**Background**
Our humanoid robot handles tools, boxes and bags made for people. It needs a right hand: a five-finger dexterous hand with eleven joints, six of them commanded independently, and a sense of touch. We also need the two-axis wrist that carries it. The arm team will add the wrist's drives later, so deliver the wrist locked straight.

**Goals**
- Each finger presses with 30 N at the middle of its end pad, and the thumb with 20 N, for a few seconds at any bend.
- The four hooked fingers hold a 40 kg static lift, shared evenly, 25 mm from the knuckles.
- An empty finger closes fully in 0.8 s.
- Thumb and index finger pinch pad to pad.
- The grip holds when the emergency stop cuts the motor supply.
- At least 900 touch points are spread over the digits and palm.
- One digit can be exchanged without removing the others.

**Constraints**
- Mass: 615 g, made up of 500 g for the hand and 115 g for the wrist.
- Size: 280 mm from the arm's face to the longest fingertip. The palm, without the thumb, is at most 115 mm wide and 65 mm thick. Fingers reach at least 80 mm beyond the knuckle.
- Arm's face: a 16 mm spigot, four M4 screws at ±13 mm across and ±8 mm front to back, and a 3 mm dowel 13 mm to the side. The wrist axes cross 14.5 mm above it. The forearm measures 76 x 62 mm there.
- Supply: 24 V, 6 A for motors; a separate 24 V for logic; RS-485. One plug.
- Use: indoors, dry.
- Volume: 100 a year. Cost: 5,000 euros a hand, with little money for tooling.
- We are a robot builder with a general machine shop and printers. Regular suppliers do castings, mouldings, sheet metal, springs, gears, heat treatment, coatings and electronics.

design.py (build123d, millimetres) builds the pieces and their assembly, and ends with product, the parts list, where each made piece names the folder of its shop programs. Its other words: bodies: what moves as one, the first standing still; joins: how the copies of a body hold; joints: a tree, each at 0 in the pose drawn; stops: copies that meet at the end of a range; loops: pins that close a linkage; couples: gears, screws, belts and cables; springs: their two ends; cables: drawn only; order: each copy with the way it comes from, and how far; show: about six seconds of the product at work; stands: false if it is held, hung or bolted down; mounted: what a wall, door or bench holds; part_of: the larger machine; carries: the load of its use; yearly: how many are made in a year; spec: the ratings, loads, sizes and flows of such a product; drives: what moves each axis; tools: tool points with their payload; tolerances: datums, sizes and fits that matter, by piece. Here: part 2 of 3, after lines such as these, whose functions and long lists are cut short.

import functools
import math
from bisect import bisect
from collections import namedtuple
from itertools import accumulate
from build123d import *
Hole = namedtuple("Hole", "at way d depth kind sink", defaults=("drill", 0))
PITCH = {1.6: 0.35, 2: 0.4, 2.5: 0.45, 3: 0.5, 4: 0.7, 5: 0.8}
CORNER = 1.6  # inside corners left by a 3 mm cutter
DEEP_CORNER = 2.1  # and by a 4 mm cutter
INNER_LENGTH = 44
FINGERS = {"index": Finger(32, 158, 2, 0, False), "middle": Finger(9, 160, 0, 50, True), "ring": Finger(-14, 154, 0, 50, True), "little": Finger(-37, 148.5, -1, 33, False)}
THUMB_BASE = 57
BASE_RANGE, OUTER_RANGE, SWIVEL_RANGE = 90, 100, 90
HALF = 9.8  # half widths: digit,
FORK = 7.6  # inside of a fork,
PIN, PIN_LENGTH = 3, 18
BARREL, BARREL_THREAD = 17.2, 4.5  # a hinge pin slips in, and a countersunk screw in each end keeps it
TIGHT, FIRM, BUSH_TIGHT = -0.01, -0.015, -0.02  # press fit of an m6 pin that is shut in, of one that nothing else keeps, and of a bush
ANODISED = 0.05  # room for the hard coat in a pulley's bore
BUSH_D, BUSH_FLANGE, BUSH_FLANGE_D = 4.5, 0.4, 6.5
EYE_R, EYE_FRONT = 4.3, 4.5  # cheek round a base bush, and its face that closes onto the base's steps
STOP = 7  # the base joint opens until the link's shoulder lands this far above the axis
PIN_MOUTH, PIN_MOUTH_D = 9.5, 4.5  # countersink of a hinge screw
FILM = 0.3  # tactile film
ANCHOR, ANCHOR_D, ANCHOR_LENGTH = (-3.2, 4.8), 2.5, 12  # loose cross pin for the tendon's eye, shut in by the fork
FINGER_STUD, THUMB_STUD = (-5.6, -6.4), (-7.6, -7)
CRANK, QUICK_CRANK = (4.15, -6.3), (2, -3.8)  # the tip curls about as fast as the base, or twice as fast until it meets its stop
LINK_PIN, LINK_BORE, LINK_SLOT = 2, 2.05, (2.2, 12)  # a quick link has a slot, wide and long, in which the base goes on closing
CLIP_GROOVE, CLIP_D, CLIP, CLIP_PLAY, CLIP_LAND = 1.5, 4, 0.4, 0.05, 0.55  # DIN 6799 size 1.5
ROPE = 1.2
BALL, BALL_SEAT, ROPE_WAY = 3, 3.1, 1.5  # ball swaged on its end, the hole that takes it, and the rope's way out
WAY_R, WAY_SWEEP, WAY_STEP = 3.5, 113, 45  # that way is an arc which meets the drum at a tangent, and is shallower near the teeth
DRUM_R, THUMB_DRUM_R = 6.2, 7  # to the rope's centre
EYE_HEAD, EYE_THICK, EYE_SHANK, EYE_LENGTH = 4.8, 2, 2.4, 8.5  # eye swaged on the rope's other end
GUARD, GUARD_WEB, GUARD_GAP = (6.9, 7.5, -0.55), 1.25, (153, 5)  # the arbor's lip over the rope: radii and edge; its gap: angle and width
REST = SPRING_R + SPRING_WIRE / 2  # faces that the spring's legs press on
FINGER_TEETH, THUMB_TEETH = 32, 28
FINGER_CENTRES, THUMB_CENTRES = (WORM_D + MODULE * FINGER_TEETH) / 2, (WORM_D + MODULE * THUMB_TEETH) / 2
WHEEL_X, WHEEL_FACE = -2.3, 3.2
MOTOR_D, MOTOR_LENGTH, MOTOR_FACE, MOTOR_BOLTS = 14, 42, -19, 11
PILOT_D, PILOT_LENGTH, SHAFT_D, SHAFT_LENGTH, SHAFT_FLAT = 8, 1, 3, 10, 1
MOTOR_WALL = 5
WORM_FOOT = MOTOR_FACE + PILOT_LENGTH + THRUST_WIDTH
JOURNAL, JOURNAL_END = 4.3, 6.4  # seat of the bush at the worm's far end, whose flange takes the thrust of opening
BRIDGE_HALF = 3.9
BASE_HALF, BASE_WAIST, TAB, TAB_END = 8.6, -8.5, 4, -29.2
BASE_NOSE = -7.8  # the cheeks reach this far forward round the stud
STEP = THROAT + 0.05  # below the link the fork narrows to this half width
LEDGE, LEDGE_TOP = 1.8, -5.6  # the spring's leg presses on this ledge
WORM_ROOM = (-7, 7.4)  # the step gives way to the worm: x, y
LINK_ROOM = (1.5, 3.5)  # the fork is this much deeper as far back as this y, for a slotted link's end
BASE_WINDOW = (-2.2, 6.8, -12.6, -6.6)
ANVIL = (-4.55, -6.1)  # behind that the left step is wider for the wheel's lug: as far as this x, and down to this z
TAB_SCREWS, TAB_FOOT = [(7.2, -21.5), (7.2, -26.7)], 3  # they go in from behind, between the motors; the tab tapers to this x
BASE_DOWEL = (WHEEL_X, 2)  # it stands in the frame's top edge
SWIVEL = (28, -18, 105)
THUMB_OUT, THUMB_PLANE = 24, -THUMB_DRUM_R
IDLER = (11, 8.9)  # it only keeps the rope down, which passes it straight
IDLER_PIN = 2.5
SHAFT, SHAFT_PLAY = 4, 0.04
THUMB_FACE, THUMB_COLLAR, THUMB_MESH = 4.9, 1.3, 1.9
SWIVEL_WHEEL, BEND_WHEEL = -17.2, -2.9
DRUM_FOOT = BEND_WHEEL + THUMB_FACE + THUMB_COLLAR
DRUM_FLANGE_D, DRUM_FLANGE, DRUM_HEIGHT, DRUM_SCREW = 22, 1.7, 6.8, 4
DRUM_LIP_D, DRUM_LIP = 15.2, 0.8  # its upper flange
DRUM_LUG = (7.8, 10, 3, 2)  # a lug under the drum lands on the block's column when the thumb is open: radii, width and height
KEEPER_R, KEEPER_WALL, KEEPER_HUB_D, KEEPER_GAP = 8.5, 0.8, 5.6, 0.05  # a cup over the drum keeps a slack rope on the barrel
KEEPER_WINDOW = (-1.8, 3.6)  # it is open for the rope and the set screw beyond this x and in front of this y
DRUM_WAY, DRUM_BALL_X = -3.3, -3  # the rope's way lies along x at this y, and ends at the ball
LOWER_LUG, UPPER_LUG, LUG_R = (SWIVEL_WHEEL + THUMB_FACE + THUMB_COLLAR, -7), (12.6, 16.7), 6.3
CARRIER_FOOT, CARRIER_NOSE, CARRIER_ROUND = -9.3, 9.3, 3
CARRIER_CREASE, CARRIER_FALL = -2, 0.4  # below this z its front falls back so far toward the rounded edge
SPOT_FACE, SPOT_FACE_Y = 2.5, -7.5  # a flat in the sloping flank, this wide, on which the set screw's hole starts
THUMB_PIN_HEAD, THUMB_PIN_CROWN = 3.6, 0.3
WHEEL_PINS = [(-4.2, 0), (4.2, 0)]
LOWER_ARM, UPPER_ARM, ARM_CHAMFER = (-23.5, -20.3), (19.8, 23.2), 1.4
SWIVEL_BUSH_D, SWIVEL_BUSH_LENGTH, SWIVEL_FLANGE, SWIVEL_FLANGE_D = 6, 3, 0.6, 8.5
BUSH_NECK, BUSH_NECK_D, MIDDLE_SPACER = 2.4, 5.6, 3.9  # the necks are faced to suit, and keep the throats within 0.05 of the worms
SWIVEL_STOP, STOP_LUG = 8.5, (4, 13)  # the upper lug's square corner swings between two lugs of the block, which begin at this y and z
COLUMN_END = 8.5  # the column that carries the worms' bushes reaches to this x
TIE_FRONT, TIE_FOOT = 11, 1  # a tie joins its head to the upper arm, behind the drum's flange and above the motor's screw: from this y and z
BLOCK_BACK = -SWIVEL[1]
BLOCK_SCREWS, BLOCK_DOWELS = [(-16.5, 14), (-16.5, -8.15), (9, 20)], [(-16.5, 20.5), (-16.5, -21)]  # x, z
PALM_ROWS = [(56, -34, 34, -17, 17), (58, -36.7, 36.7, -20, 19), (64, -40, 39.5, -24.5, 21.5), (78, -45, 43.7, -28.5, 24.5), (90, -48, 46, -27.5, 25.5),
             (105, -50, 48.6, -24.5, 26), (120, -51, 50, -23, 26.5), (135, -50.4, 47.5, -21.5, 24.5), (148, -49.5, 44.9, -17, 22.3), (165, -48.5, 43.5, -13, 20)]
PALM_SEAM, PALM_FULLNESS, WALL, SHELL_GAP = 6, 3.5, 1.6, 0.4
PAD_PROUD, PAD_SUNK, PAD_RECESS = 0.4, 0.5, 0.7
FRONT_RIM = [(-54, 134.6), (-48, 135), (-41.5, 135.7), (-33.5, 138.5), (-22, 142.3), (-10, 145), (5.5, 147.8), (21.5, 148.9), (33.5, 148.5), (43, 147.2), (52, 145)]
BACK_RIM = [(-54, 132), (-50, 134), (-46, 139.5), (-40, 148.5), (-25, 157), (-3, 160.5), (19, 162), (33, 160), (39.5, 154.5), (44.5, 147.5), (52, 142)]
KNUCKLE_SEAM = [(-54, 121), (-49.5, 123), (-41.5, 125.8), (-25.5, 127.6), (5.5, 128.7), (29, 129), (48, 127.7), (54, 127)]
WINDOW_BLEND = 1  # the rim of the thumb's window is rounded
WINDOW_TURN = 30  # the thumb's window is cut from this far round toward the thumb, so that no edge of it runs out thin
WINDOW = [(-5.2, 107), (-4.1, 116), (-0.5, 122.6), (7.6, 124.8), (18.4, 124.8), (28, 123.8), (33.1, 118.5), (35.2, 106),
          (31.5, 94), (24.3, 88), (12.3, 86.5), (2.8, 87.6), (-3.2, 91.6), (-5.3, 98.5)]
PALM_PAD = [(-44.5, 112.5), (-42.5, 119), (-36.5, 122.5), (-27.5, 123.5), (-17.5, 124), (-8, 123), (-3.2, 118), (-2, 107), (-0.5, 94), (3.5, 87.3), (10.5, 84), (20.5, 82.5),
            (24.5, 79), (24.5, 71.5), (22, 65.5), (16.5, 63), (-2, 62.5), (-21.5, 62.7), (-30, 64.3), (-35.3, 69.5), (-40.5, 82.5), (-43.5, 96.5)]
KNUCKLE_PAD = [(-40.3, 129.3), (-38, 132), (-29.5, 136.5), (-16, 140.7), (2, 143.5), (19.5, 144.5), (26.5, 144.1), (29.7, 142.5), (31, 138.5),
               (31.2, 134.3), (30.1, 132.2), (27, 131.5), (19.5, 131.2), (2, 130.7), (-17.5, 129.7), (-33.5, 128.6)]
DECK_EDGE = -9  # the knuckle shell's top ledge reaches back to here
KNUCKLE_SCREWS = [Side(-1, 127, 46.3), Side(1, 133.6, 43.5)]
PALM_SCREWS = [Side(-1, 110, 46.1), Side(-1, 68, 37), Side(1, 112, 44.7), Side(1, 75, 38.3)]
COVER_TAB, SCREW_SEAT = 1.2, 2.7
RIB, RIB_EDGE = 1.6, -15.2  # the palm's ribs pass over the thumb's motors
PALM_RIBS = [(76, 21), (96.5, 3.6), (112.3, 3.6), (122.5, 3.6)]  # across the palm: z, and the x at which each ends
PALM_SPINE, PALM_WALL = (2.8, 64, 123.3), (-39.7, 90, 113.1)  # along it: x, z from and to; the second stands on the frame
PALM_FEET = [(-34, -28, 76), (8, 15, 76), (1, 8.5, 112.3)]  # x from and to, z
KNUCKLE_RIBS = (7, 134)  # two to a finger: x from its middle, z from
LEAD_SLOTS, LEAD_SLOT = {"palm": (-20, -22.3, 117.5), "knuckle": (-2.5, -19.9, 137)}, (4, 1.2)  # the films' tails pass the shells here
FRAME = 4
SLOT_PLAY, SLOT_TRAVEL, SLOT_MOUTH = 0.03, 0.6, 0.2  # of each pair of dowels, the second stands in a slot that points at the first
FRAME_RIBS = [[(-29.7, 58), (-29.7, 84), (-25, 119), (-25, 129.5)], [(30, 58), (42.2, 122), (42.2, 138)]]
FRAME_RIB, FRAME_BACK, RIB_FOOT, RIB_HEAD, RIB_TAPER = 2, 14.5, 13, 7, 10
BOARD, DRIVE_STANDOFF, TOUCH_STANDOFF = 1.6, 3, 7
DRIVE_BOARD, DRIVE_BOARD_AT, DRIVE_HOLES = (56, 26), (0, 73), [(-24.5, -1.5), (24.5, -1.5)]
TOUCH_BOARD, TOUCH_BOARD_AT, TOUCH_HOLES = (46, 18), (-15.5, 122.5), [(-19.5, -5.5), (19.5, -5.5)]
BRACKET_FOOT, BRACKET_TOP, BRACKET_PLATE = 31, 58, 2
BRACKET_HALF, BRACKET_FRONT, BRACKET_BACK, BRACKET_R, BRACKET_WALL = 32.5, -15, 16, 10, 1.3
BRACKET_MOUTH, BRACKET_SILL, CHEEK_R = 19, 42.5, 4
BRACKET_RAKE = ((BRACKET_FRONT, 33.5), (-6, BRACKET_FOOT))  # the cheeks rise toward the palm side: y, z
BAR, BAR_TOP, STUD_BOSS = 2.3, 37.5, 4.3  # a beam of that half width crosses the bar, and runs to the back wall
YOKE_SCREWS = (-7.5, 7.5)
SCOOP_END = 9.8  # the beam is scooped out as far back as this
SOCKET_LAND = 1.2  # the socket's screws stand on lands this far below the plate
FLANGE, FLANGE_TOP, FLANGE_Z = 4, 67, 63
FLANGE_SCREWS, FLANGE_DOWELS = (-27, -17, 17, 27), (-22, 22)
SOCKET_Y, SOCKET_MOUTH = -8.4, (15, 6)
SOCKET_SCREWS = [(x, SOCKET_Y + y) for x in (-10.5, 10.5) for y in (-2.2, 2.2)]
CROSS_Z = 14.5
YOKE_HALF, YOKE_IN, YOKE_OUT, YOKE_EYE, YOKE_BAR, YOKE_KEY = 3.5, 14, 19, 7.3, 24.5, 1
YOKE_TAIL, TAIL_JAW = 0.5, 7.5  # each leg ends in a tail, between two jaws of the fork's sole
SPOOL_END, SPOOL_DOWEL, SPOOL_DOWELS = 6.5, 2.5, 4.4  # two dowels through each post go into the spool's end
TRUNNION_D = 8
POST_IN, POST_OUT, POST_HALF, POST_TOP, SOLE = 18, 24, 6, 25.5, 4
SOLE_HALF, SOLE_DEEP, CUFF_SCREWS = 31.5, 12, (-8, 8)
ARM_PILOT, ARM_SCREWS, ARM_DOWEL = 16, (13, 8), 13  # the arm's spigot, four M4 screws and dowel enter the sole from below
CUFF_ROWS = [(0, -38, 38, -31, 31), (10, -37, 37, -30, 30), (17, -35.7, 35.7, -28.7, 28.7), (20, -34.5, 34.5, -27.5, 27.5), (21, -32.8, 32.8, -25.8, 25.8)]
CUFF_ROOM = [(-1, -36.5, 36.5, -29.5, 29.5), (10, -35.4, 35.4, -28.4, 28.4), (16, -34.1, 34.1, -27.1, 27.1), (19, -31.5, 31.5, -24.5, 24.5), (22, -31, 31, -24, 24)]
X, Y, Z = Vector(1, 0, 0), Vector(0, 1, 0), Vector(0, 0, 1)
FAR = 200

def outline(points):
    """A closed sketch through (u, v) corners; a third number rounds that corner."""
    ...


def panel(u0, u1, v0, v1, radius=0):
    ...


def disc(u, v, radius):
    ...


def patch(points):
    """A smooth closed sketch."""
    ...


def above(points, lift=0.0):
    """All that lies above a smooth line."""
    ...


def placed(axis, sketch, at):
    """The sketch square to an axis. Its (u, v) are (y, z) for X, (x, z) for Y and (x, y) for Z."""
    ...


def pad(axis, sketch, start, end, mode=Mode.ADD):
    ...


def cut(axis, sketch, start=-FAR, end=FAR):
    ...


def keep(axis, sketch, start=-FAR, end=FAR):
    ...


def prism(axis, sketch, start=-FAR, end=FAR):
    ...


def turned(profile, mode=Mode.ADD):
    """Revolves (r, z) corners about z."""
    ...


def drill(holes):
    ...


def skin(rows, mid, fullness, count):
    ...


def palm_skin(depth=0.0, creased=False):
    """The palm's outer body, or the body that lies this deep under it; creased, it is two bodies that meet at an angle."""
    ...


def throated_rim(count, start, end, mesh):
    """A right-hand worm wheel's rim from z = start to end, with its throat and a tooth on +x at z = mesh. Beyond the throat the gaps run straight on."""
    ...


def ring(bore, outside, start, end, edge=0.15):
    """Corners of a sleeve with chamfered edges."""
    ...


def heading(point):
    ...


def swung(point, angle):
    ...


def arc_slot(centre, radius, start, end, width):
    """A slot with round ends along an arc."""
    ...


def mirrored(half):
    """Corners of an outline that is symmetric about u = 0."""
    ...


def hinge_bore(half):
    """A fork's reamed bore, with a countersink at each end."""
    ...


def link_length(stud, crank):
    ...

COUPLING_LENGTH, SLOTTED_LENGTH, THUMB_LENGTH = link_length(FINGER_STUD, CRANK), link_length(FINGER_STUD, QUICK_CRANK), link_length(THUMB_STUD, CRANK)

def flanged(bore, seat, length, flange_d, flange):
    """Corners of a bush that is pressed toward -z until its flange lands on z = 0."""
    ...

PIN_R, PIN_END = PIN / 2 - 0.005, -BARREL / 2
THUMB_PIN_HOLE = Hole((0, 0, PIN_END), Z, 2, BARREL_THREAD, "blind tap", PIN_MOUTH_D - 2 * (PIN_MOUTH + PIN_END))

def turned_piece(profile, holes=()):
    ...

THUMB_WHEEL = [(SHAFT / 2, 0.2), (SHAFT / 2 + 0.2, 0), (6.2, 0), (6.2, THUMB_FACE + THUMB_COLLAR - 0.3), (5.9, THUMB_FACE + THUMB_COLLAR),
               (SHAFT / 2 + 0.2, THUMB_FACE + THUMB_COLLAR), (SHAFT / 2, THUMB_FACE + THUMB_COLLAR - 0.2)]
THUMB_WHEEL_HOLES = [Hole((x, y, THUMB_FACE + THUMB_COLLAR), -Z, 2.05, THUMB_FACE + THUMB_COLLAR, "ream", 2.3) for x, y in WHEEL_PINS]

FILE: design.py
@functools.cache
def make_thumb_wheel():
    with BuildPart() as wheel:
        throated_rim(THUMB_TEETH, 0, THUMB_FACE, THUMB_MESH)
        cut(Z, disc(0, 0, 6))
        turned(THUMB_WHEEL)
        drill(THUMB_WHEEL_HOLES)
    return wheel.part


BASE_SIDE = [(-STOP, STOP, STOP), (-STOP, -2.5, 4), (BASE_NOSE, -EYE_FRONT), (BASE_NOSE, -8, 2), (-TAB, -15, 3), (-TAB, TAB_END), (0, TAB_END), (0, MOTOR_FACE),
             (FINGER_CENTRES, MOTOR_FACE), (FINGER_CENTRES, STOP)]
WORM_AT = (WHEEL_X, FINGER_CENTRES)
MOTOR_SCREWS = [(0, -MOTOR_BOLTS / 2), (0, MOTOR_BOLTS / 2)]
BASE_STUD_HOLE = Hole((-HALF, *FINGER_STUD), X, LINK_PIN + TIGHT, HALF - STEP, "ream", LINK_PIN + 0.4)
BASE_HOLES = [*hinge_bore(0),
              Hole((*WORM_AT, MOTOR_FACE), Z, PILOT_D, MOTOR_WALL + CORNER, "ream", PILOT_D + 0.5), Hole((*WORM_AT, JOURNAL), Z, BUSH_D, STOP - JOURNAL, "ream"),
              *[Hole((WHEEL_X, FINGER_CENTRES + y, MOTOR_FACE), Z, 1.8, MOTOR_WALL) for _, y in MOTOR_SCREWS],
              *[Hole((x, -TAB, z), Y, 2.5, TAB, "tap") for x, z in TAB_SCREWS]]
BASE_DOWEL_HOLE = Hole((*BASE_DOWEL, MOTOR_FACE), Z, 2.05, MOTOR_WALL - LINK_ROOM[0], "ream", 2.3)


@functools.cache
def make_finger_base():
    y, shelf = FINGER_CENTRES, MOTOR_FACE + MOTOR_WALL
    with BuildPart() as base:
        pad(X, outline(BASE_SIDE), -HALF, HALF)
        cut(X, panel(-FAR, FAR, -FAR, BASE_WAIST), -BASE_HALF, -FAR)
        cut(X, panel(-FAR, FAR, MOTOR_FACE, BASE_WAIST), BASE_HALF, FAR)
        cut(Y, outline([(-BASE_HALF, MOTOR_FACE - 2), (TAB_FOOT, TAB_END), (-BASE_HALF, TAB_END)]))
        cut(X, panel(*BASE_WINDOW, DEEP_CORNER))
        cut(Y, panel(-FORK, FORK, -EYE_FRONT, FAR))  # the link closes onto the fork's two steps
        cut(Y, panel(-STEP, STEP, shelf, FAR, CORNER))
        cut(Y, panel(-STEP, STEP, shelf - LINK_ROOM[0], FAR, CORNER), -FAR, LINK_ROOM[1])
        pad(Y, panel(-STEP, *ANVIL, -EYE_FRONT), LINK_ROOM[1], WORM_ROOM[1])  # the wheel's stop
        cut(Y, panel(WORM_ROOM[0], 0, shelf, FAR, CORNER), WORM_ROOM[1], FAR)
        pad(Y, panel(GUARD_WEB, STEP, shelf, LEDGE_TOP), REST, REST + LEDGE)
        pad(Z, outline([(-BASE_HALF, y), (-BASE_HALF, y + 4.5, 3), (WHEEL_X - 2.6, y + 7.6, 3), (WHEEL_X + 2.6, y + 7.6, 3), (BASE_HALF - 3.2, y)]), MOTOR_FACE, shelf)  # motor flange
        pad(Z, panel(-FORK, FORK, y - BRIDGE_HALF, y), JOURNAL, STOP)  # bridge: seat of the worm's bush, and opening stop
        pad(Z, panel(WHEEL_X - BRIDGE_HALF, WHEEL_X + BRIDGE_HALF, y, y + BRIDGE_HALF), JOURNAL, STOP)
        drill([*BASE_HOLES, BASE_STUD_HOLE, BASE_DOWEL_HOLE])
    return base.part


# ---------------------------------------------------------------- thumb

CARRIER_FRONT, CARRIER_BACK = THUMB_PLANE - HALF, THUMB_PLANE + HALF
CARRIER_SLOT, CARRIER_STEP = 7.5, THUMB_OUT - EYE_FRONT - 0.6  # the fork begins here, and its back cheek is thicker as far as the stud
CARRIER_SIDE = [(-8, LOWER_LUG[0]), (-8, UPPER_LUG[1]), (CARRIER_SLOT, UPPER_LUG[1]), (21.5, CARRIER_NOSE, 4), (THUMB_OUT + CARRIER_NOSE, CARRIER_NOSE, CARRIER_NOSE),
                (THUMB_OUT + CARRIER_NOSE, -3.8, 6), (THUMB_OUT + STOP, -6.6), (THUMB_OUT + STOP, CARRIER_FOOT), (LUG_R + 0.2, CARRIER_FOOT), (LUG_R + 0.2, LOWER_LUG[0])]
CARRIER_PLAN = [(-LUG_R, LUG_R, LUG_R), (-LUG_R, -2.4, 6), (2.5, -12.6), (9, CARRIER_FRONT, 5), (40, CARRIER_FRONT),
                (40, CARRIER_BACK), (6.2, CARRIER_BACK, 2.6), (3.6, LUG_R, 4)]
CARRIER_CORNER = [(-SWIVEL_STOP, SWIVEL_STOP, 0.5), (-SWIVEL_STOP, 3, 3), (-5, -3.5), (3.6, 0), (3.6, 5.2), (-1, SWIVEL_STOP, 3)]
SHAFT_SCREW = sum(UPPER_LUG) / 2
CARRIER_HOLES = [Hole((THUMB_OUT, CARRIER_FRONT, 0), Y, PIN, 2 * HALF, "ream", THUMB_PIN_HEAD), Hole((THUMB_OUT, THUMB_PLANE + PIN_MOUTH, 0), -Y, PIN, 1, "mouth", PIN_MOUTH_D),
                 Hole((IDLER[0], CARRIER_FRONT, IDLER[1]), Y, IDLER_PIN + FIRM, 2 * HALF, "ream", IDLER_PIN + 0.4),
                 Hole((0, 0, UPPER_LUG[1]), -Z, SHAFT, UPPER_LUG[1] - LOWER_LUG[0], "ream", SHAFT + 0.5),
                 Hole((0, SPOT_FACE_Y, SHAFT_SCREW), Y, 2, 6.2, "tap")]
CARRIER_DOWELS = [*(Hole((x, y, LOWER_LUG[0]), Z, 2 + TIGHT, LOWER_LUG[1] - LOWER_LUG[0], "ream", 2.3) for x, y in WHEEL_PINS),
                  Hole((THUMB_OUT + THUMB_STUD[1], CARRIER_BACK, -THUMB_STUD[0]), -Y, LINK_PIN + TIGHT, HALF - STEP, "ream", LINK_PIN + 0.4)]
DRUM_ROOM = DRUM_FLANGE_D / 2 + 0.6


@functools.cache
def make_thumb_carrier():
    with BuildPart() as carrier:
        pad(Y, outline(CARRIER_SIDE), CARRIER_FRONT, LUG_R)
        keep(Z, outline(CARRIER_PLAN))
        pad(Z, outline(CARRIER_CORNER), *UPPER_LUG)  # it meets the block's lugs at both ends of the swivel
        cut(Y, panel(-FAR, 2.5, LOWER_LUG[1], UPPER_LUG[0], DEEP_CORNER))  # room for wheel and drum
        cut(Y, outline([(-20, LOWER_LUG[1]), (DRUM_ROOM + 0.6, LOWER_LUG[1], DEEP_CORNER), (DRUM_ROOM + 0.6, 5.9, DEEP_CORNER),
                        (CARRIER_SLOT + 0.3, 5.9), (CARRIER_SLOT + 0.3, UPPER_LUG[0], DEEP_CORNER), (-20, UPPER_LUG[0])]), -DRUM_ROOM, FAR)
        front, back = THUMB_PLANE - FORK, THUMB_PLANE + FORK  # the spring's leg presses on the fork's floor, and the link opens onto that floor's end
        cut(Z, outline([(CARRIER_SLOT, front, 2.6), (FAR, front), (FAR, back), (CARRIER_STEP + 0.15, back, 2.6), (CARRIER_STEP - 0.45, THUMB_PLANE + STEP),
                        (CARRIER_SLOT, THUMB_PLANE + STEP, 2.6)]), -REST, FAR)
        cut(X, rounded_edge())
        cut(Y, panel(-LUG_R, SPOT_FACE / 2, SHAFT_SCREW - SPOT_FACE / 2, SHAFT_SCREW + SPOT_FACE / 2, SPOT_FACE / 2), -FAR, SPOT_FACE_Y)  # spot face, milled in from the side
        drill([*CARRIER_HOLES, *CARRIER_DOWELS])
    return carrier.part


def rounded_edge():
    y, z, r = CARRIER_FRONT + CARRIER_FALL, CARRIER_FOOT, CARRIER_ROUND
    corners = [(y - 1, z - 3), (y + r, z - 3), (y + r, z + r), (y, z + r), (CARRIER_FRONT, CARRIER_CREASE), (y - 1, CARRIER_CREASE)]
    return outline(corners).cut(disc(y + r, z + r, r) & panel(y - 1, y + r, z - 1, z + r)).face()


WALL_FACE = MOTOR_FACE + MOTOR_WALL
WORM_LEVELS = (BEND_WHEEL + THUMB_MESH, SWIVEL_WHEEL + THUMB_MESH)
COLUMN_TOP = WORM_LEVELS[0] + BRIDGE_HALF
BLOCK_HOLES = [Hole((0, 0, LOWER_ARM[0]), Z, SWIVEL_BUSH_D, UPPER_ARM[1] - LOWER_ARM[0], "ream", SWIVEL_BUSH_D + 0.5),
               *[Hole((MOTOR_FACE, THUMB_CENTRES, z), X, PILOT_D, MOTOR_WALL, "ream", PILOT_D + 0.5) for z in WORM_LEVELS],
               *[Hole((JOURNAL, THUMB_CENTRES, z), X, BUSH_D, COLUMN_END - JOURNAL, "ream") for z in WORM_LEVELS],
               *[Hole((MOTOR_FACE, THUMB_CENTRES + y, z), X, 1.8, MOTOR_WALL) for z in WORM_LEVELS for _, y in MOTOR_SCREWS],
               *[Hole((x, BLOCK_BACK, z), -Y, 3, 4.8, "blind tap", 3.3) for x, z in BLOCK_SCREWS],
               *[Hole((x, BLOCK_BACK, z), -Y, 2.5 + TIGHT, 4.2, "blind ream", 2.8) for x, z in BLOCK_DOWELS]]


ARM_NOSE = [(-6, -6, 6), (12, -6, 7)]


def arm_chamfer():
    """What is taken off the upper arm's top edge; on the left it runs out level with the shaft."""
    (left, front, _), (right, _, _) = ARM_NOSE
    foot, far = UPPER_ARM[1] - ARM_CHAMFER, 2 * BLOCK_BACK
    rim = prism(Z, outline([(left - 1, 0), (left - 1, front - 1), (right + 1, front - 1), (right + 1, far), (0, far), (0, 0)]), foot, UPPER_ARM[1])
    kept = Solid.extrude_taper(placed(Z, outline([(left, 2 * far), *ARM_NOSE, (right, 2 * far)]), foot), Z * ARM_CHAMFER, 45)
    return [rim.cut(kept), Pos(left, 0, foot) * Solid.make_cone(0, ARM_CHAMFER, ARM_CHAMFER)]


@functools.cache
def make_thumb_block():
    back, y, (front, low) = BLOCK_BACK, THUMB_CENTRES, STOP_LUG
    with BuildPart() as block:
        pad(X, panel(3, back, LOWER_ARM[0], UPPER_ARM[1]), MOTOR_FACE, WALL_FACE)  # motor wall
        pad(Z, outline([(WALL_FACE, back), (WALL_FACE, front), (-6, front, DEEP_CORNER), *ARM_NOSE, (12, back)]), *UPPER_ARM)
        pad(Z, outline([(WALL_FACE, back), (WALL_FACE, 7), (-5.3, 7, DEEP_CORNER), (-5.3, -5.3, 5.3), (5.3, -5.3, 5.3), (5.3, 4, 3), (COLUMN_END, 6), (COLUMN_END, back)]), *LOWER_ARM)
        pad(Y, outline([(MOTOR_FACE, low - 3), (WALL_FACE, low - 3), (WALL_FACE, low, 2.6), (-SWIVEL_STOP, low), (-SWIVEL_STOP, UPPER_ARM[0], 2.6), (SWIVEL_STOP, UPPER_ARM[0], 2.6),
                        (SWIVEL_STOP, low), (12, low), (12, UPPER_ARM[1]), (MOTOR_FACE, UPPER_ARM[1])]), front, back)  # the swivel's two stops
        pad(Y, outline([(2.5, UPPER_ARM[1]), (2.5, UPPER_ARM[0]), (5.5, UPPER_ARM[0], 2.6), (5.5, low), (JOURNAL, COLUMN_TOP), (JOURNAL, TIE_FOOT), (COLUMN_END, TIE_FOOT),
                        (COLUMN_END, low, 2.6), (12, low), (12, UPPER_ARM[1])]), TIE_FRONT, back)  # boss for the outer screw, and the column's tie
        pad(X, panel(y - BRIDGE_HALF, y + BRIDGE_HALF, LOWER_ARM[1], COLUMN_TOP), JOURNAL, COLUMN_END)  # column for the worms' bushes
        cut(Z, panel(-5.5, 2.5, 7.5, back - 3, DEEP_CORNER), UPPER_ARM[0], FAR)
        add(arm_chamfer(), mode=Mode.SUBTRACT)
        drill(BLOCK_HOLES)
    return block.part


THUMB_FLOOR, DRUM_TOP = THUMB_DRUM_R - ROPE / 2, UPPER_LUG[0] - DRUM_FOOT
THUMB_DRUM = [(SHAFT / 2, 0), (DRUM_FLANGE_D / 2 - 0.2, 0), (DRUM_FLANGE_D / 2, 0.2), (DRUM_FLANGE_D / 2, 1), (THUMB_FLOOR, DRUM_FLANGE),
              (THUMB_FLOOR, DRUM_HEIGHT - DRUM_LIP), (DRUM_LIP_D / 2, DRUM_HEIGHT - DRUM_LIP), (DRUM_LIP_D / 2, DRUM_HEIGHT),
              (SHAFT / 2 + 0.15, DRUM_HEIGHT), (SHAFT / 2, DRUM_HEIGHT - 0.15)]  # the lower flange slopes away under the rope
KEEPER_EDGE, KEEPER_LID, KEEPER_BORE = DRUM_FLANGE + KEEPER_GAP, DRUM_HEIGHT, SHAFT + ANODISED  # lid and hub take the worm's thrust to the upper lug
KEEPER_FLAT = CARRIER_SLOT + 0.2  # it lies against the carrier's wall, and so swivels with the thumb
KEEPER_HOLES = [Hole((0, 0, DRUM_TOP), -Z, KEEPER_BORE, DRUM_TOP - KEEPER_LID, "ream", KEEPER_BORE + 0.6)]

DRUM_BALL = (DRUM_BALL_X, DRUM_WAY, DRUM_SCREW)  # the rope is laid in from above, and the set screw keeps it down
DRUM_BEND = WAY_R - ROPE_WAY / 2  # the rope turns onto the barrel round this radius, about this centre
DRUM_BEND_AT = (math.sqrt((THUMB_FLOOR - DRUM_BEND) ** 2 - (DRUM_WAY + WAY_R) ** 2), DRUM_WAY + WAY_R)
DRUM_WAY_FLOOR, DRUM_MOUTH = DRUM_SCREW - ROPE / 2 - 0.1, 3
DRUM_HOLES = [*[Hole((x, y, 0), Z, 2 + TIGHT, DRUM_HEIGHT, "ream", 2.3) for x, y in WHEEL_PINS], Hole((0, -THUMB_FLOOR, DRUM_SCREW), Y, 2.5, THUMB_FLOOR + DRUM_WAY, "tap"),
              Hole((0, -THUMB_FLOOR, DRUM_SCREW), Y, 2.5 - PITCH[2.5], THUMB_FLOOR - SHAFT / 4),  # the set screw's core hole runs through into the bore
              Hole((*DRUM_BALL[:2], DRUM_HEIGHT), -Z, BALL_SEAT, DRUM_HEIGHT - DRUM_SCREW + 0.9, "rope")]
SWIVEL_BUSH = [*flanged(SHAFT, SWIVEL_BUSH_D, SWIVEL_BUSH_LENGTH, SWIVEL_FLANGE_D, SWIVEL_FLANGE)[:-2], (BUSH_NECK_D / 2, SWIVEL_FLANGE),
               (BUSH_NECK_D / 2, SWIVEL_FLANGE + BUSH_NECK + 0.05), (SHAFT / 2 + 0.3, SWIVEL_FLANGE + BUSH_NECK + 0.05), (SHAFT / 2, SWIVEL_FLANGE + BUSH_NECK - 0.25)]
SHAFT_R, SHAFT_ENDS = (SHAFT - SHAFT_PLAY) / 2, (LOWER_ARM[0] + 0.2, UPPER_ARM[1] - 0.2)
SWIVEL_SHAFT = [(0, SHAFT_ENDS[0]), (SHAFT_R - 0.9, SHAFT_ENDS[0]), (SHAFT_R, SHAFT_ENDS[0] + 2),  # its cone draws the drum into line
                (SHAFT_R, SHAFT_ENDS[1] - 0.3), (SHAFT_R - 0.3, SHAFT_ENDS[1]), (0, SHAFT_ENDS[1])]
SWIVEL_FLAT = 1.6
IDLER_BORE, IDLER_FLOOR, IDLER_GROOVE = IDLER_PIN / 2 + ANODISED, IDLER[1] - DRUM_R - ROPE / 2, (-0.1, 1.5)
IDLER_PROFILE = [(IDLER_BORE, 0.1 - FORK), (1.9, 0.1 - FORK), (1.9, IDLER_GROOVE[0] - 0.7), (IDLER_FLOOR + ROPE, IDLER_GROOVE[0] - 0.7), (IDLER_FLOOR + ROPE, IDLER_GROOVE[0]),
                 (IDLER_FLOOR, IDLER_GROOVE[0]), (IDLER_FLOOR, IDLER_GROOVE[1]), (IDLER_FLOOR + ROPE, IDLER_GROOVE[1]), (IDLER_FLOOR + ROPE, IDLER_GROOVE[1] + 0.7),
                 (1.9, IDLER_GROOVE[1] + 0.7), (1.9, STEP - 0.1), (IDLER_BORE, STEP - 0.1)]
WHEEL_SPACER = ring(SHAFT, 7, 0, MIDDLE_SPACER, 0.2)


def make_thumb_drum():
    with BuildPart() as drum:
        turned(THUMB_DRUM)
        cut(Z, panel(DRUM_BALL_X, DRUM_BEND_AT[0], DRUM_WAY - ROPE_WAY / 2, DRUM_WAY + ROPE_WAY / 2), DRUM_WAY_FLOOR, FAR)
        cut(Z, arc_slot(DRUM_BEND_AT, DRUM_BEND + DRUM_MOUTH / 2, -90, heading(DRUM_BEND_AT), DRUM_MOUTH), DRUM_WAY_FLOOR, FAR)
        (inner, outer, width, height), column = DRUM_LUG, THUMB_CENTRES - BRIDGE_HALF
        lug = (panel(0, FAR, column - width, column) & disc(0, 0, outer)).cut(disc(0, 0, inner)).face()
        pad(Z, Rot(0, 0, -wound("thumb")) * lug, -height, 0)
        drill(DRUM_HOLES)
    return drum.part


def make_drum_keeper():
    with BuildPart() as keeper:
        pad(Z, disc(0, 0, KEEPER_R), KEEPER_EDGE, KEEPER_LID + KEEPER_WALL)
        pad(Z, disc(0, 0, KEEPER_HUB_D / 2), KEEPER_LID, DRUM_TOP)
        cut(Z, disc(0, 0, KEEPER_R - KEEPER_WALL), -FAR, KEEPER_LID)
        cut(Z, panel(KEEPER_WINDOW[0], FAR, -FAR, KEEPER_WINDOW[1]), -FAR, KEEPER_LID)
        cut(Z, panel(KEEPER_FLAT, FAR, -FAR, FAR))
        drill(KEEPER_HOLES)
    return keeper.part


def make_swivel_shaft():
    with BuildPart() as shaft:
        turned(SWIVEL_SHAFT)
        cut(Z, panel(-5, 5, -5, -SWIVEL_FLAT), UPPER_LUG[0] + 0.3, UPPER_LUG[1] - 0.3)  # flat for the set screw
    return shaft.part


def make_swivel_bush():
    return turned_piece(SWIVEL_BUSH)


def make_idler():
    return turned_piece(IDLER_PROFILE)


def make_wheel_spacer():
    return turned_piece(WHEEL_SPACER)


# ---------------------------------------------------------------- palm

BASES = {name: Pos(f.x, 0, f.z) * Rot(0, f.splay, 0) for name, f in FINGERS.items()}
BLOCK = Pos(*SWIVEL)


def spot(place, *point):
    return tuple((place * Pos(*point)).position)


def on_board(centre, holes):
    return [(centre[0] + x, centre[1] + z) for x, z in holes]


BLOCK_HOLE_AT, BLOCK_SLOT_AT = (spot(BLOCK, x, BLOCK_BACK, z) for x, z in BLOCK_DOWELS)
FRAME_HOLES = [*[Hole(spot(place, x, 0, z), Y, 2.7, FRAME) for place in BASES.values() for x, z in TAB_SCREWS],
               *[Hole(spot(place, *BASE_DOWEL, MOTOR_FACE), (place * Plane.XY).z_dir * -1, 2 + TIGHT, 3, "blind ream", 2.3) for place in BASES.values()],
               *[Hole((x, 0, FLANGE_Z), Y, 3, FRAME, "tap", 3.3) for x in FLANGE_SCREWS], Hole((FLANGE_DOWELS[0], 0, FLANGE_Z), Y, 3, FRAME, "ream", 3.4),
               *[Hole((x, 0, z), Y, 2, FRAME, "tap", 2.3) for x, z in on_board(DRIVE_BOARD_AT, DRIVE_HOLES) + on_board(TOUCH_BOARD_AT, TOUCH_HOLES)],
               Hole(BLOCK_HOLE_AT, Y, 2.5, FRAME, "ream", 2.8),
               *[Hole(spot(BLOCK, x, BLOCK_BACK + FRAME, z), -Y, 3.4, FRAME, "drill", 6.72) for x, z in BLOCK_SCREWS],
               *[Hole((s.way * s.edge, FRAME / 2, s.z), X * -s.way, 2, 4, "blind tap", 2.3) for s in KNUCKLE_SCREWS + PALM_SCREWS]]
Slot = namedtuple("Slot", "x z width angle")
FRAME_SLOTS = [Slot(FLANGE_DOWELS[1], FLANGE_Z, 3 + SLOT_PLAY, 0), Slot(*BLOCK_SLOT_AT[::2], 2.5 + SLOT_PLAY, 90)]
FRAME_WINDOWS = [[(-21.5, 67, 2), (-13.5, 67, 2), (-11, 62, 2), (4, 62, 3), (7, 70, 3), (7, 108, 3), (1, 113, 3), (1, 122, 3), (-23.5, 122, 4), (-23.5, 112, 4),
                  (-27, 86, 4), (-27, 76, 2), (-21.5, 74, 2)],
                 [(16, 68, 2), (21.5, 68, 2), (21.5, 74, 2), (30.5, 77, 3), (38.5, 119.5, 3), (31.5, 120.5, 2), (31.5, 127, 3), (16, 127, 3)],
                 [(-32.4, 79, 1.6), (-32.4, 86, 4), (-28.5, 113.5, 2), (-38.5, 112, 3), (-38.5, 90, 3), (-35.8, 79, 1.6)]]


def rib_crest(line):
    """The (y, z) corners of a rib's back, which falls toward both ends."""
    (_, foot), (_, top) = line[0], line[-1]
    return [(RIB_FOOT, foot), (FRAME_BACK, foot + RIB_TAPER), (FRAME_BACK, top - RIB_TAPER), (RIB_HEAD, top)]


def frame_rib(line):
    plan = outline([(x - FRAME_RIB / 2, z) for x, z in line] + [(x + FRAME_RIB / 2, z) for x, z in line[::-1]])
    return prism(Y, plan, FRAME, FAR) & prism(X, outline([(0, line[0][1]), *rib_crest(line), (0, line[-1][1])]))


@functools.cache
def make_palm_frame():
    seats = []  # each finger base stands on a shoulder of the top edge
    for place in BASES.values():
        seats += [spot(place, x, 0, MOTOR_FACE)[::2] for x in (11.4, -11.4)]
    seats = [(x, z, CORNER if k in (1, 4, 6) else 0) for k, (x, z) in enumerate(seats)]
    seats[1], seats[2] = (20.4, seats[1][1], 0), (19.4, seats[2][1], 0)
    lug = lambda s: [(s.way * s.edge, s.z + s.way * dz) for dz in (-3.5, 3.5)]
    top_left, top_right = KNUCKLE_SCREWS
    edge = [(-BRACKET_HALF + 0.5, BRACKET_TOP), (BRACKET_HALF - 0.5, BRACKET_TOP), *lug(PALM_SCREWS[3]), (40, 100, 10),
            *lug(PALM_SCREWS[2]), lug(top_right)[0], (top_right.edge, seats[0][1]), *seats[1:-1],
            (-top_left.edge, seats[-1][1] + 0.07), lug(top_left)[1], *lug(PALM_SCREWS[0]), (-41.7, 102, 5), (-41.7, 89, 10), *lug(PALM_SCREWS[1])]
    with BuildPart() as frame:
        pad(Y, outline(edge), 0, FRAME)
        for window in FRAME_WINDOWS:
            cut(Y, outline(window))
        for slot in FRAME_SLOTS:
            r = slot.width / 2
            cut(Y, Pos(slot.x, slot.z) * Rot(0, 0, slot.angle) * panel(-r - SLOT_TRAVEL / 2, r + SLOT_TRAVEL / 2, -r, r, r))
            chamfer(frame.edges(Select.LAST).group_by(Axis.Y)[0], SLOT_MOUTH)
        add([frame_rib(line) for line in FRAME_RIBS])
        drill(FRAME_HOLES)
    return frame.part


BRACKET_CEILING = BRACKET_TOP - BRACKET_PLATE
BRACKET_PLAN = (-BRACKET_HALF, BRACKET_HALF, BRACKET_FRONT, BRACKET_BACK)
SOCKET_SEAT = BRACKET_CEILING - SOCKET_LAND
BRACKET_HOLES = [*[Hole((0, y, BRACKET_FOOT + YOKE_KEY), Z, 4, BAR_TOP - BRACKET_FOOT - YOKE_KEY, "tap", 4.4) for y in YOKE_SCREWS],  # the yoke's screws end as studs above the beam
                 *[Hole((x, y, BRACKET_TOP), -Z, 1.8, BRACKET_TOP - SOCKET_SEAT) for x, y in SOCKET_SCREWS],
                 *[Hole((x, -FLANGE, FLANGE_Z), Y, 3.4, FLANGE) for x in FLANGE_SCREWS], *[Hole((x, -FLANGE, FLANGE_Z), Y, 3 + TIGHT, FLANGE, "ream", 3.4) for x in FLANGE_DOWELS]]


@functools.cache
def make_wrist_bracket():
    inner, round_in = BRACKET_HALF - BRACKET_WALL, BRACKET_R - BRACKET_WALL
    with BuildPart() as bracket:
        pad(Z, panel(*BRACKET_PLAN, BRACKET_R), BRACKET_FOOT, BRACKET_TOP)
        front, back, nose = BRACKET_FRONT + BRACKET_WALL, BRACKET_BACK - BRACKET_WALL, YOKE_SCREWS[0] - STUD_BOSS
        cut(Z, outline(mirrored([(inner, front, round_in), (inner, -BAR, 2.6), (STUD_BOSS, -BAR, 2.6), (STUD_BOSS, nose, STUD_BOSS)])), -FAR, BRACKET_CEILING)
        for side in (1, -1):  # pockets behind the cross bar
            cut(Z, outline([(side * inner, back, round_in), (side * inner, BAR, 2.6), (side * STUD_BOSS, BAR, 2.6), (side * STUD_BOSS, back, 2.6)]), -FAR, BRACKET_CEILING)
        cut(Z, panel(-BRACKET_MOUTH, BRACKET_MOUTH, -FAR, front + 1), -FAR, BRACKET_CEILING)
        cut(Y, outline(mirrored([(BRACKET_MOUTH, SOCKET_SEAT, 2.6), (BRACKET_MOUTH, 44, 2.6), (15.5, 42.5, 2.5), (13, BAR_TOP, 3)])), -FAR, SCOOP_END)  # scoop in bar and beam
        cut(Y, panel(-BRACKET_MOUTH, BRACKET_MOUTH, BRACKET_SILL, SOCKET_SEAT, CORNER), SCOOP_END, FAR)
        pad(Z, outline(mirrored([(13, front, 2), (13, -BAR - 2.6, 0), (15.6, -BAR)])), SOCKET_SEAT, BRACKET_CEILING)
        cut(Y, panel(-YOKE_HALF - 0.02, YOKE_HALF + 0.02, 0, BRACKET_FOOT + YOKE_KEY))  # keyway for the yoke
        (y0, z0), (y1, z1) = BRACKET_RAKE
        cut(X, outline([(y0, z0), (y1, z1), (y0, z1)]))
        for side in (1, -1):
            corner = panel(side * (BRACKET_MOUTH - 1), side * (BRACKET_MOUTH + CHEEK_R), z0 - 3, z0 + CHEEK_R)
            cut(Y, corner.cut(disc(side * (BRACKET_MOUTH + CHEEK_R), z0 + CHEEK_R, CHEEK_R)).face(), -FAR, front + 1)  # the cheeks' lower corners are round
            pad(Y, outline([(side * 13.5, BRACKET_TOP), (side * 30.5, BRACKET_TOP), (side * 30.5, FLANGE_TOP), (side * 13.5, FLANGE_TOP)]), -FLANGE, 0)
        cut(Z, panel(-SOCKET_MOUTH[0] / 2, SOCKET_MOUTH[0] / 2, SOCKET_Y - SOCKET_MOUTH[1] / 2, SOCKET_Y + SOCKET_MOUTH[1] / 2, CORNER), SOCKET_SEAT - 1, FAR)
        drill(BRACKET_HOLES)
    return bracket.part


@functools.cache
def palm_hollow(creased=False):
    """The whole shell, before it is parted."""
    with BuildPart() as room:
        add(palm_skin(WALL, creased))
        keep(Z, panel(-FAR, FAR, -FAR, FAR), PALM_ROWS[0][0] + 1.5, FAR)
        cut(Y, above(FRONT_RIM, -1.4), -FAR, DECK_EDGE)
    with BuildPart() as shell:
        add(palm_skin(0, creased))
        add(room.part, mode=Mode.SUBTRACT)
        cut(Z, panel(*(v + math.copysign(SHELL_GAP, v) for v in BRACKET_PLAN), BRACKET_R + SHELL_GAP), 0, BRACKET_TOP + 1)
    return shell.part


def shell_screw_holes(screws):
    for s in screws:
        cut(X, disc(FRAME / 2, s.z, 1.15), s.way * (s.edge - 1), s.way * FAR)


def front_bosses(screws):
    """Bosses that bear on the back cover's tabs, with a counterbore for the screw's head."""
    for s in screws:
        add(prism(X, panel(-1.6, PALM_SEAM - 0.1, s.z - 3.3, s.z + 3.3), s.way * s.edge, s.way * FAR) & palm_skin(WALL / 2))
        cut(X, panel(-1.2, FAR, s.z - 3.5, s.z + 3.5), s.way * 30, s.way * (s.edge + COVER_TAB))
        cut(X, disc(FRAME / 2, s.z, 2.2), s.way * (s.edge + SCREW_SEAT), s.way * FAR)
    shell_screw_holes(screws)


def layer(points, top, bottom):
    """What lies between two depths of the palm's skin, within an outline."""
    return (palm_skin(top) & prism(Y, patch(points), -FAR, 0)).cut(palm_skin(bottom))


def grown(points, by):
    """A clockwise outline, moved outward."""
    ways = [(Vector(points[(k + 1) % len(points)]) - Vector(p)).normalized() + (Vector(p) - Vector(points[k - 1])).normalized() for k, p in enumerate(points)]
    return [(p[0] - by * way.normalized().Y, p[1] + by * way.normalized().X) for p, way in zip(points, ways)]


def recess(points):
    return prism(Y, patch(grown(points, 0.2)), -FAR, 0).cut(palm_skin(PAD_RECESS))


def backing(points):
    """What makes up the wall behind a pad's recess."""
    return (palm_skin(WALL / 2) & prism(Y, patch(grown(points, 1)), -FAR, 0)).cut(palm_skin(WALL + PAD_RECESS))


def ribs(sketches, edge):
    """Ribs that reach from the front wall back to y = edge."""
    for sketch in sketches:
        add(prism(Y, sketch, -40, edge) & palm_skin(WALL / 2))


def lead_slot(name):
    (x, _, z), (width, height) = LEAD_SLOTS[name], LEAD_SLOT
    cut(Y, panel(x - width / 2, x + width / 2, z - height / 2, z + height / 2, height / 2), -FAR, RIB_EDGE)


@functools.cache
def make_palm_shell():
    with BuildPart() as shell:
        add(palm_hollow())
        cut(Y, above(KNUCKLE_SEAM, -0.1))
        keep(Z, panel(-FAR, FAR, -FAR, PALM_SEAM - 0.1))
        add(backing(PALM_PAD))
        across, along = lambda x0, x1, z: panel(x0, x1, z - RIB / 2, z + RIB / 2), lambda x, z0, z1: panel(x - RIB / 2, x + RIB / 2, z0, z1)
        ribs([*(across(PALM_WALL[0], end, z) for z, end in PALM_RIBS), along(*PALM_SPINE)], RIB_EDGE)
        ribs([*(across(*foot) for foot in PALM_FEET), along(*PALM_WALL)], 0)
        add(recess(PALM_PAD), mode=Mode.SUBTRACT)
        add(Rot(0, 0, WINDOW_TURN) * prism(Y, patch(WINDOW), -FAR, -18), mode=Mode.SUBTRACT)
        fillet(shell.edges(Select.LAST).sort_by(SortBy.LENGTH)[-1], WINDOW_BLEND)
        cut(Y, panel(SWIVEL[0] - 6.3, SWIVEL[0] + 12.3, SWIVEL[2], FAR), -FAR, -4)  # notch for the thumb block's arm
        lead_slot("palm")
        front_bosses(PALM_SCREWS)
    return shell.part


@functools.cache
def make_knuckle_shell():
    with BuildPart() as shell:
        add(palm_hollow())
        keep(Y, above(KNUCKLE_SEAM, 0.1), -FAR, PALM_SEAM - 0.1)
        add(backing(KNUCKLE_PAD))
        for name, place in BASES.items():  # each rib lies against a cheek of the finger's base
            seat = panel(-40, -TAB, KNUCKLE_RIBS[1] - FINGERS[name].z, BASE_WAIST).cut(outline(BASE_SIDE)).face()
            for x in (-KNUCKLE_RIBS[0], KNUCKLE_RIBS[0]):
                add(place * prism(X, seat, x - RIB / 2, x + RIB / 2) & palm_skin(WALL / 2))
        for place in BASES.values():  # and gives way to the tips of its screws
            add(place * prism(Z, panel(0, HALF, -TAB - 0.6, 0), TAB_END, MOTOR_FACE), mode=Mode.SUBTRACT)
        cut(Y, above(FRONT_RIM))
        add(recess(KNUCKLE_PAD), mode=Mode.SUBTRACT)
        lead_slot("knuckle")
        front_bosses(KNUCKLE_SCREWS)
        keep(Y, above(KNUCKLE_SEAM, 0.15))
    return shell.part


@functools.cache
def make_back_cover():
    with BuildPart() as cover:
        add(palm_hollow(creased=True))
        keep(Z, panel(-FAR, FAR, PALM_SEAM + 0.1, FAR))
        cut(Y, above(BACK_RIM))
        for s in KNUCKLE_SCREWS + PALM_SCREWS:  # tabs, which the shells' screws clamp to the frame
            add(prism(X, panel(PALM_SEAM + 0.1, PALM_SEAM + 2.5, s.z - 3, s.z + 3), s.way * s.edge, s.way * FAR) & palm_skin(WALL / 2))
            pad(X, outline([(-1, s.z - 3, 2.9), (PALM_SEAM + 1, s.z - 3), (PALM_SEAM + 1, s.z + 3), (-1, s.z + 3, 2.9)]), s.way * s.edge, s.way * (s.edge + COVER_TAB))
            cut(X, disc(FRAME / 2, s.z, 1.15), s.way * (s.edge - 1), s.way * (s.edge + 2))
    return cover.part


def make_palm_pad():
    with BuildPart() as part:
        add(layer(PALM_PAD, -PAD_PROUD, PAD_SUNK))
    return part.part


def make_knuckle_pad():
    with BuildPart() as part:
        add(layer(KNUCKLE_PAD, -PAD_PROUD, PAD_SUNK))
    return part.part


def board(size, holes):
    with BuildPart() as part:
        pad(Z, panel(-size[0] / 2, size[0] / 2, -size[1] / 2, size[1] / 2, 2), 0, BOARD)
        for x, y in holes:
            cut(Z, disc(x, y, 1.1))
    return part.part


def make_drive_board():
    return board(DRIVE_BOARD, DRIVE_HOLES)


def make_tactile_board():
    return board(TOUCH_BOARD, TOUCH_HOLES)


# ---------------------------------------------------------------- top of the forearm

YOKE_TOP = BRACKET_FOOT + YOKE_KEY
YOKE_HOLES = [Hole((0, -YOKE_OUT, CROSS_Z), Y, 5.3, 2 * YOKE_OUT), *[Hole((0, y, YOKE_TOP), -Z, 4.2, YOKE_TOP - YOKE_BAR) for y in YOKE_SCREWS]]
YOKE_RECESS = (5.1, 2)


@functools.cache
def make_wrist_yoke():
    with BuildPart() as yoke:
        pad(Y, outline(mirrored([(YOKE_HALF, YOKE_TOP), (YOKE_HALF, CROSS_Z + 8, 3), (YOKE_EYE, CROSS_Z + 3, 6), (YOKE_EYE, CROSS_Z - 3, 6), (YOKE_HALF, CROSS_Z - 8, 3),
                                 (YOKE_HALF, YOKE_TAIL, 1)])), -YOKE_OUT, YOKE_OUT)
        keep(X, outline(mirrored([(YOKE_OUT, 0), (YOKE_OUT, YOKE_TOP - 6.5, 4), (YOKE_IN - 2, YOKE_TOP, 3)])))
        cut(X, panel(-YOKE_IN, YOKE_IN, -FAR, YOKE_BAR, 2.6))
        for side in (1, -1):
            cut(Y, disc(0, CROSS_Z, YOKE_RECESS[0]), side * (YOKE_OUT - YOKE_RECESS[1]), side * FAR)
        drill(YOKE_HOLES)
    return yoke.part


SPOOL = [(r, z) for z, r in mirrored([(POST_IN, 0), (POST_IN, SPOOL_END - 0.3), (POST_IN - 0.3, SPOOL_END), (15.5, SPOOL_END), (15, 7), (8.5, 7), (8, 6.5), (8, 5.8)])]
SPOOL_HOLES = [Hole((0, 0, POST_IN), -Z, 4, 8, "blind tap", 4.4), Hole((0, 0, -POST_IN), Z, 4, 8, "blind tap", 4.4), Hole((0, -5.8, 0), Y, TRUNNION_D, 11.6, "ream"),
               *[Hole((x, 0, side * POST_IN), Z * -side, SPOOL_DOWEL, 4.6, "blind ream", SPOOL_DOWEL + 0.3) for side in (1, -1) for x in (-SPOOL_DOWELS, SPOOL_DOWELS)]]
TRUNNION = [(r, z) for z, r in mirrored([(YOKE_IN, 0), (YOKE_IN, TRUNNION_D / 2 - 0.3), (YOKE_IN - 0.5, TRUNNION_D / 2 + 0.02)])]
TRUNNION_HOLES = [Hole((0, 0, YOKE_IN), -Z, 5, 8, "blind tap", 5.4), Hole((0, 0, -YOKE_IN), Z, 5, 8, "blind tap", 5.4)]
POST_DOWELS = [(side, CROSS_Z + z) for side in (1, -1) for z in (-SPOOL_DOWELS, SPOOL_DOWELS)]
FORK_HOLES = [Hole((POST_OUT, 0, CROSS_Z), -X, 4.3, 2 * POST_OUT),
              *[Hole((side * POST_OUT, 0, z), X * -side, SPOOL_DOWEL + FIRM, POST_OUT - POST_IN, "ream", SPOOL_DOWEL + 0.3) for side, z in POST_DOWELS],
              *[Hole((side * SOLE_HALF, y, SOLE / 2), X * -side, 2, 4.5, "blind tap", 2.3) for side in (1, -1) for y in CUFF_SCREWS],
              *[Hole((i * ARM_SCREWS[0], j * ARM_SCREWS[1], 0), Z, 4, SOLE, "tap", 4.4) for i in (1, -1) for j in (1, -1)],
              Hole((ARM_DOWEL, 0, 0), Z, 3, SOLE, "ream", 3.5)]


def make_wrist_spool():
    return turned_piece(SPOOL, SPOOL_HOLES)


def make_wrist_trunnion():
    return turned_piece(TRUNNION, TRUNNION_HOLES)


@functools.cache
def make_wrist_fork():
    with BuildPart() as fork:
        pad(Z, panel(-SOLE_HALF, SOLE_HALF, -SOLE_DEEP, SOLE_DEEP, 1.5), 0, SOLE)
        for side in (1, -1):
            pad(Z, outline(mirrored([(TAIL_JAW + 8, 0), (TAIL_JAW + 8, side * SOLE_DEEP), (TAIL_JAW + 4, side * SOLE_DEEP, 3.1), (TAIL_JAW - 1, side * YOKE_OUT, 1)])), 0, SOLE)
            cut(Z, panel(-YOKE_HALF - 0.02, YOKE_HALF + 0.02, side * (YOKE_IN - CORNER), side * FAR, CORNER))
            cut(Z, panel(side * (POST_OUT + 0.5), side * FAR, -5, 5, 3.1))
            pad(Z, panel(side * POST_IN, side * POST_OUT, -POST_HALF, POST_HALF, 0.8), SOLE, POST_TOP)
        cut(Z, disc(0, 0, ARM_PILOT / 2))  # also the way for the hand's lead
        drill(FORK_HOLES)
    return fork.part


CUFF_SEAT = 35


@functools.cache
def make_forearm_cuff():
    with BuildPart() as cuff:
        add(skin(CUFF_ROWS, 0, 4, 14))
        add(skin(CUFF_ROOM, 0, 4, 14), mode=Mode.SUBTRACT)
        keep(Z, panel(0.15, FAR, -FAR, FAR))
        pad(X, panel(-SOLE_DEEP, SOLE_DEEP, 0, SOLE + 1.5), SOLE_HALF, 36.8)
        for y in CUFF_SCREWS:
            cut(X, disc(y, SOLE / 2, 1.15), 0, FAR)
            cut(X, outline([(y - 2.2, -1), (y + 2.2, -1), (y + 2.2, SOLE / 2 + 2.2, 2.2), (y - 2.2, SOLE / 2 + 2.2, 2.2)]), CUFF_SEAT, FAR)
    return cuff.part


# ---------------------------------------------------------------- bought parts

def hexagon(across):
    r = across / math.sqrt(3)
    return outline([(r * math.cos(k * math.pi / 3), r * math.sin(k * math.pi / 3)) for k in range(6)])


def screw(d, length, head, key, socket):
    """head: the (r, z) corners from the shank's top to the axis."""
    with BuildPart() as part:
        turned([(0, -length), (0.38 * d, -length), (d / 2, -length + 0.12 * d), *head])
        cut(Z, hexagon(key), head[-1][1] - socket, FAR)
    return part.part


def cap_screw(d, length):
    r, key = {1.6: (1.5, 1.5), 2.5: (2.25, 2), 3: (2.75, 2.5), 4: (3.5, 3)}[d]
    return screw(d, length, [(d / 2, 0), (r, 0), (r, 0.9 * d), (r - 0.08 * d, d), (0, d)], key, 0.55 * d)


def pan_screw(d, length):
    return screw(d, length, [(d / 2, 0), (d, 0), (d, 0.36 * d), (0.85 * d, 0.62 * d), (0.6 * d, 0.8 * d), (0, 0.8 * d)], 0.7 * d, 0.47 * d)


def button_screw(d, length):
    return screw(d, length, [(d / 2, 0), (0.95 * d, 0), (0.95 * d, 0.08 * d), (0.72 * d, 0.36 * d), (0.4 * d, 0.55 * d), (0, 0.55 * d)], 0.6 * d, 0.3 * d)


def countersunk_screw(d, length):
    return screw(d, length, [(d / 2, -0.62 * d), (1.12 * d, 0), (0, 0)], 0.65 * d, 0.44 * d)


def set_screw(d, length):
    return screw(d, length, [(d / 2, 0), (0, 0)], 0.47 * d, 1.1)


def dowel(d, length):
    return turned_piece([(0, 0), (0.4 * d, 0), (d / 2, 0.1 * d), (d / 2, length - 0.1 * d), (0.4 * d, length), (0, length)])


def sleeve(bore, outside, start, end):
    return turned_piece([(bore / 2, start), (outside / 2, start), (outside / 2, end), (bore / 2, end)])

def make_motor_case():
    rear = MOTOR_FACE - MOTOR_LENGTH
    with BuildPart() as case:
        r = MOTOR_D / 2
        turned([(0, rear), (r - 0.5, rear), (r, rear + 0.5), (r, rear + 4), (r - 0.3, rear + 4.3), (r, rear + 4.6), (r, MOTOR_FACE - 14.6),
                (r - 0.3, MOTOR_FACE - 14.3), (r, MOTOR_FACE - 14), (r, MOTOR_FACE - 0.2), (r - 0.2, MOTOR_FACE), (PILOT_D / 2 - 0.01, MOTOR_FACE),
                (PILOT_D / 2 - 0.01, MOTOR_FACE + PILOT_LENGTH), (SHAFT_D / 2 + 0.02, MOTOR_FACE + PILOT_LENGTH), (SHAFT_D / 2 + 0.02, MOTOR_FACE - 4), (0, MOTOR_FACE - 4)])
        for x, y in MOTOR_SCREWS:
            cut(Z, disc(x, y, 0.8), MOTOR_FACE - 4, FAR)
    return case.part


def make_motor_output():
    end = MOTOR_FACE + SHAFT_LENGTH
    with BuildPart() as shaft:
        turned([(0, MOTOR_FACE - 4), (SHAFT_D / 2, MOTOR_FACE - 4), (SHAFT_D / 2, end - 0.3), (SHAFT_D / 2 - 0.3, end), (0, end)])
        cut(Z, panel(SHAFT_FLAT, 5, -5, 5), WORM_FOOT + 0.5, FAR)
    return shaft.part


def make_tendon_ball():
    with BuildPart() as ball:
        Sphere(BALL / 2)
    return ball.part


def make_tendon_eye():
    with BuildPart() as eye:
        pad(X, disc(0, 0, EYE_SHANK / 2), ANCHOR_D / 2 + 0.5, EYE_LENGTH)
        turned(ring(ANCHOR_D + 0.1, EYE_HEAD, -EYE_THICK / 2, EYE_THICK / 2, 0.2))
    return eye.part


def make_hinge_pin():
    end, mouth = BARREL / 2, THUMB_PIN_HOLE.sink / 2
    half = [(end - BARREL_THREAD, 0), (end - BARREL_THREAD, 1), (end + 1 - mouth, 1), (end, mouth), (end, PIN_R)]
    return turned_piece([(radius, z) for z, radius in mirrored(half)])


def make_stud_clip():
    with BuildPart() as clip:
        pad(Z, disc(0, 0, CLIP_D / 2), 0, CLIP)
        cut(Z, disc(0, 0, CLIP_GROOVE / 2))
        cut(Z, panel(0, FAR, -0.64, 0.64))
    return clip.part


def film(half, start, end):
    with BuildPart() as part:
        pad(Y, panel(-half, half, start, end), -FILM, 0)
    return part.part


def make_wrist_socket():
    with BuildPart() as socket:
        pad(Z, panel(-12.8, 12.8, -4.3, 4.3, 1), 0, 5)
        pad(Z, panel(-SOCKET_MOUTH[0] / 2 + 0.1, SOCKET_MOUTH[0] / 2 - 0.1, -SOCKET_MOUTH[1] / 2 + 0.1, SOCKET_MOUTH[1] / 2 - 0.1, CORNER), -BRACKET_PLATE, 0)
        cut(Z, outline([(-6.6, 2.1, 1), (-5.6, -2.1, 1), (5.6, -2.1, 1), (6.6, 2.1, 1)]), -FAR, 2)  # keyed mouth
        for x, y in SOCKET_SCREWS:
            cut(Z, disc(x, y - SOCKET_Y, 0.8), 0, 4)
    return socket.part


# ---------------------------------------------------------------- where things stand

DIGITS = [*FINGERS, "thumb"]
LINKAGES = {**{name: (FINGER_STUD, QUICK_CRANK if f.quick else CRANK) for name, f in FINGERS.items()}, "thumb": (THUMB_STUD, CRANK)}
QUICK = [name for name, f in FINGERS.items() if f.quick]


def from_base(point, outer):
    """A point of the outer link, seen from the inner link's base joint."""
    y, z = swung(point, outer)
    return y, z + INNER_LENGTH


def spread(a, b, across):
    """The angle between two sides of a triangle."""
    return math.degrees(math.acos(max((a * a + b * b - across * across) / (2 * a * b), -1)))


def outer_angle(name, base):
    """How far the coupling link lets the outer joint close."""
    stud, crank = LINKAGES[name]
    y, z = swung(stud, -base)
    to_stud = (y, z - INNER_LENGTH)
    return min(heading(to_stud) + spread(math.hypot(*to_stud), math.hypot(*crank), link_length(stud, crank)) - heading(crank), OUTER_RANGE)


def rope_taken(outer):
    """What the outer joint gives up of the rope."""
    return math.dist((-DRUM_R, 0), from_base(ANCHOR, 0)) - math.dist((-DRUM_R, 0), from_base(ANCHOR, outer))


THUMB_SHUT = from_base(CRANK, OUTER_RANGE)  # the thumb is shut when its outer link meets its stop
THUMB_RANGE = heading(THUMB_STUD) % 360 - heading(THUMB_SHUT) - spread(math.hypot(*THUMB_STUD), math.hypot(*THUMB_SHUT), THUMB_LENGTH)
SHUT = {**dict.fromkeys(FINGERS, BASE_RANGE), "thumb": THUMB_RANGE}
POSE = {name: (base, outer_angle(name, base)) for name, base in [*((name, f.base) for name, f in FINGERS.items()), ("thumb", THUMB_BASE)]}
ROOTS = {**BASES, "thumb": BLOCK * Location(Plane((THUMB_OUT, THUMB_PLANE, 0), x_dir=-Y, z_dir=X))}
INNERS = {name: ROOTS[name] * Rot(POSE[name][0], 0, 0) for name in DIGITS}
KNUCKLES = {name: INNERS[name] * Pos(0, 0, INNER_LENGTH) for name in DIGITS}
OUTERS = {name: KNUCKLES[name] * Rot(POSE[name][1], 0, 0) for name in DIGITS}
ON_PIN = Location(Plane((0, 0, 0), x_dir=Y, z_dir=X))  # a turned piece's axis along a hinge


def aimed(name, x, start, end):
    """A place on the inner link at start, whose z points at end."""
    return INNERS[name] * Pos(x, *start) * Rot(heading((end[0] - start[0], end[1] - start[1])) - 90, 0, 0)
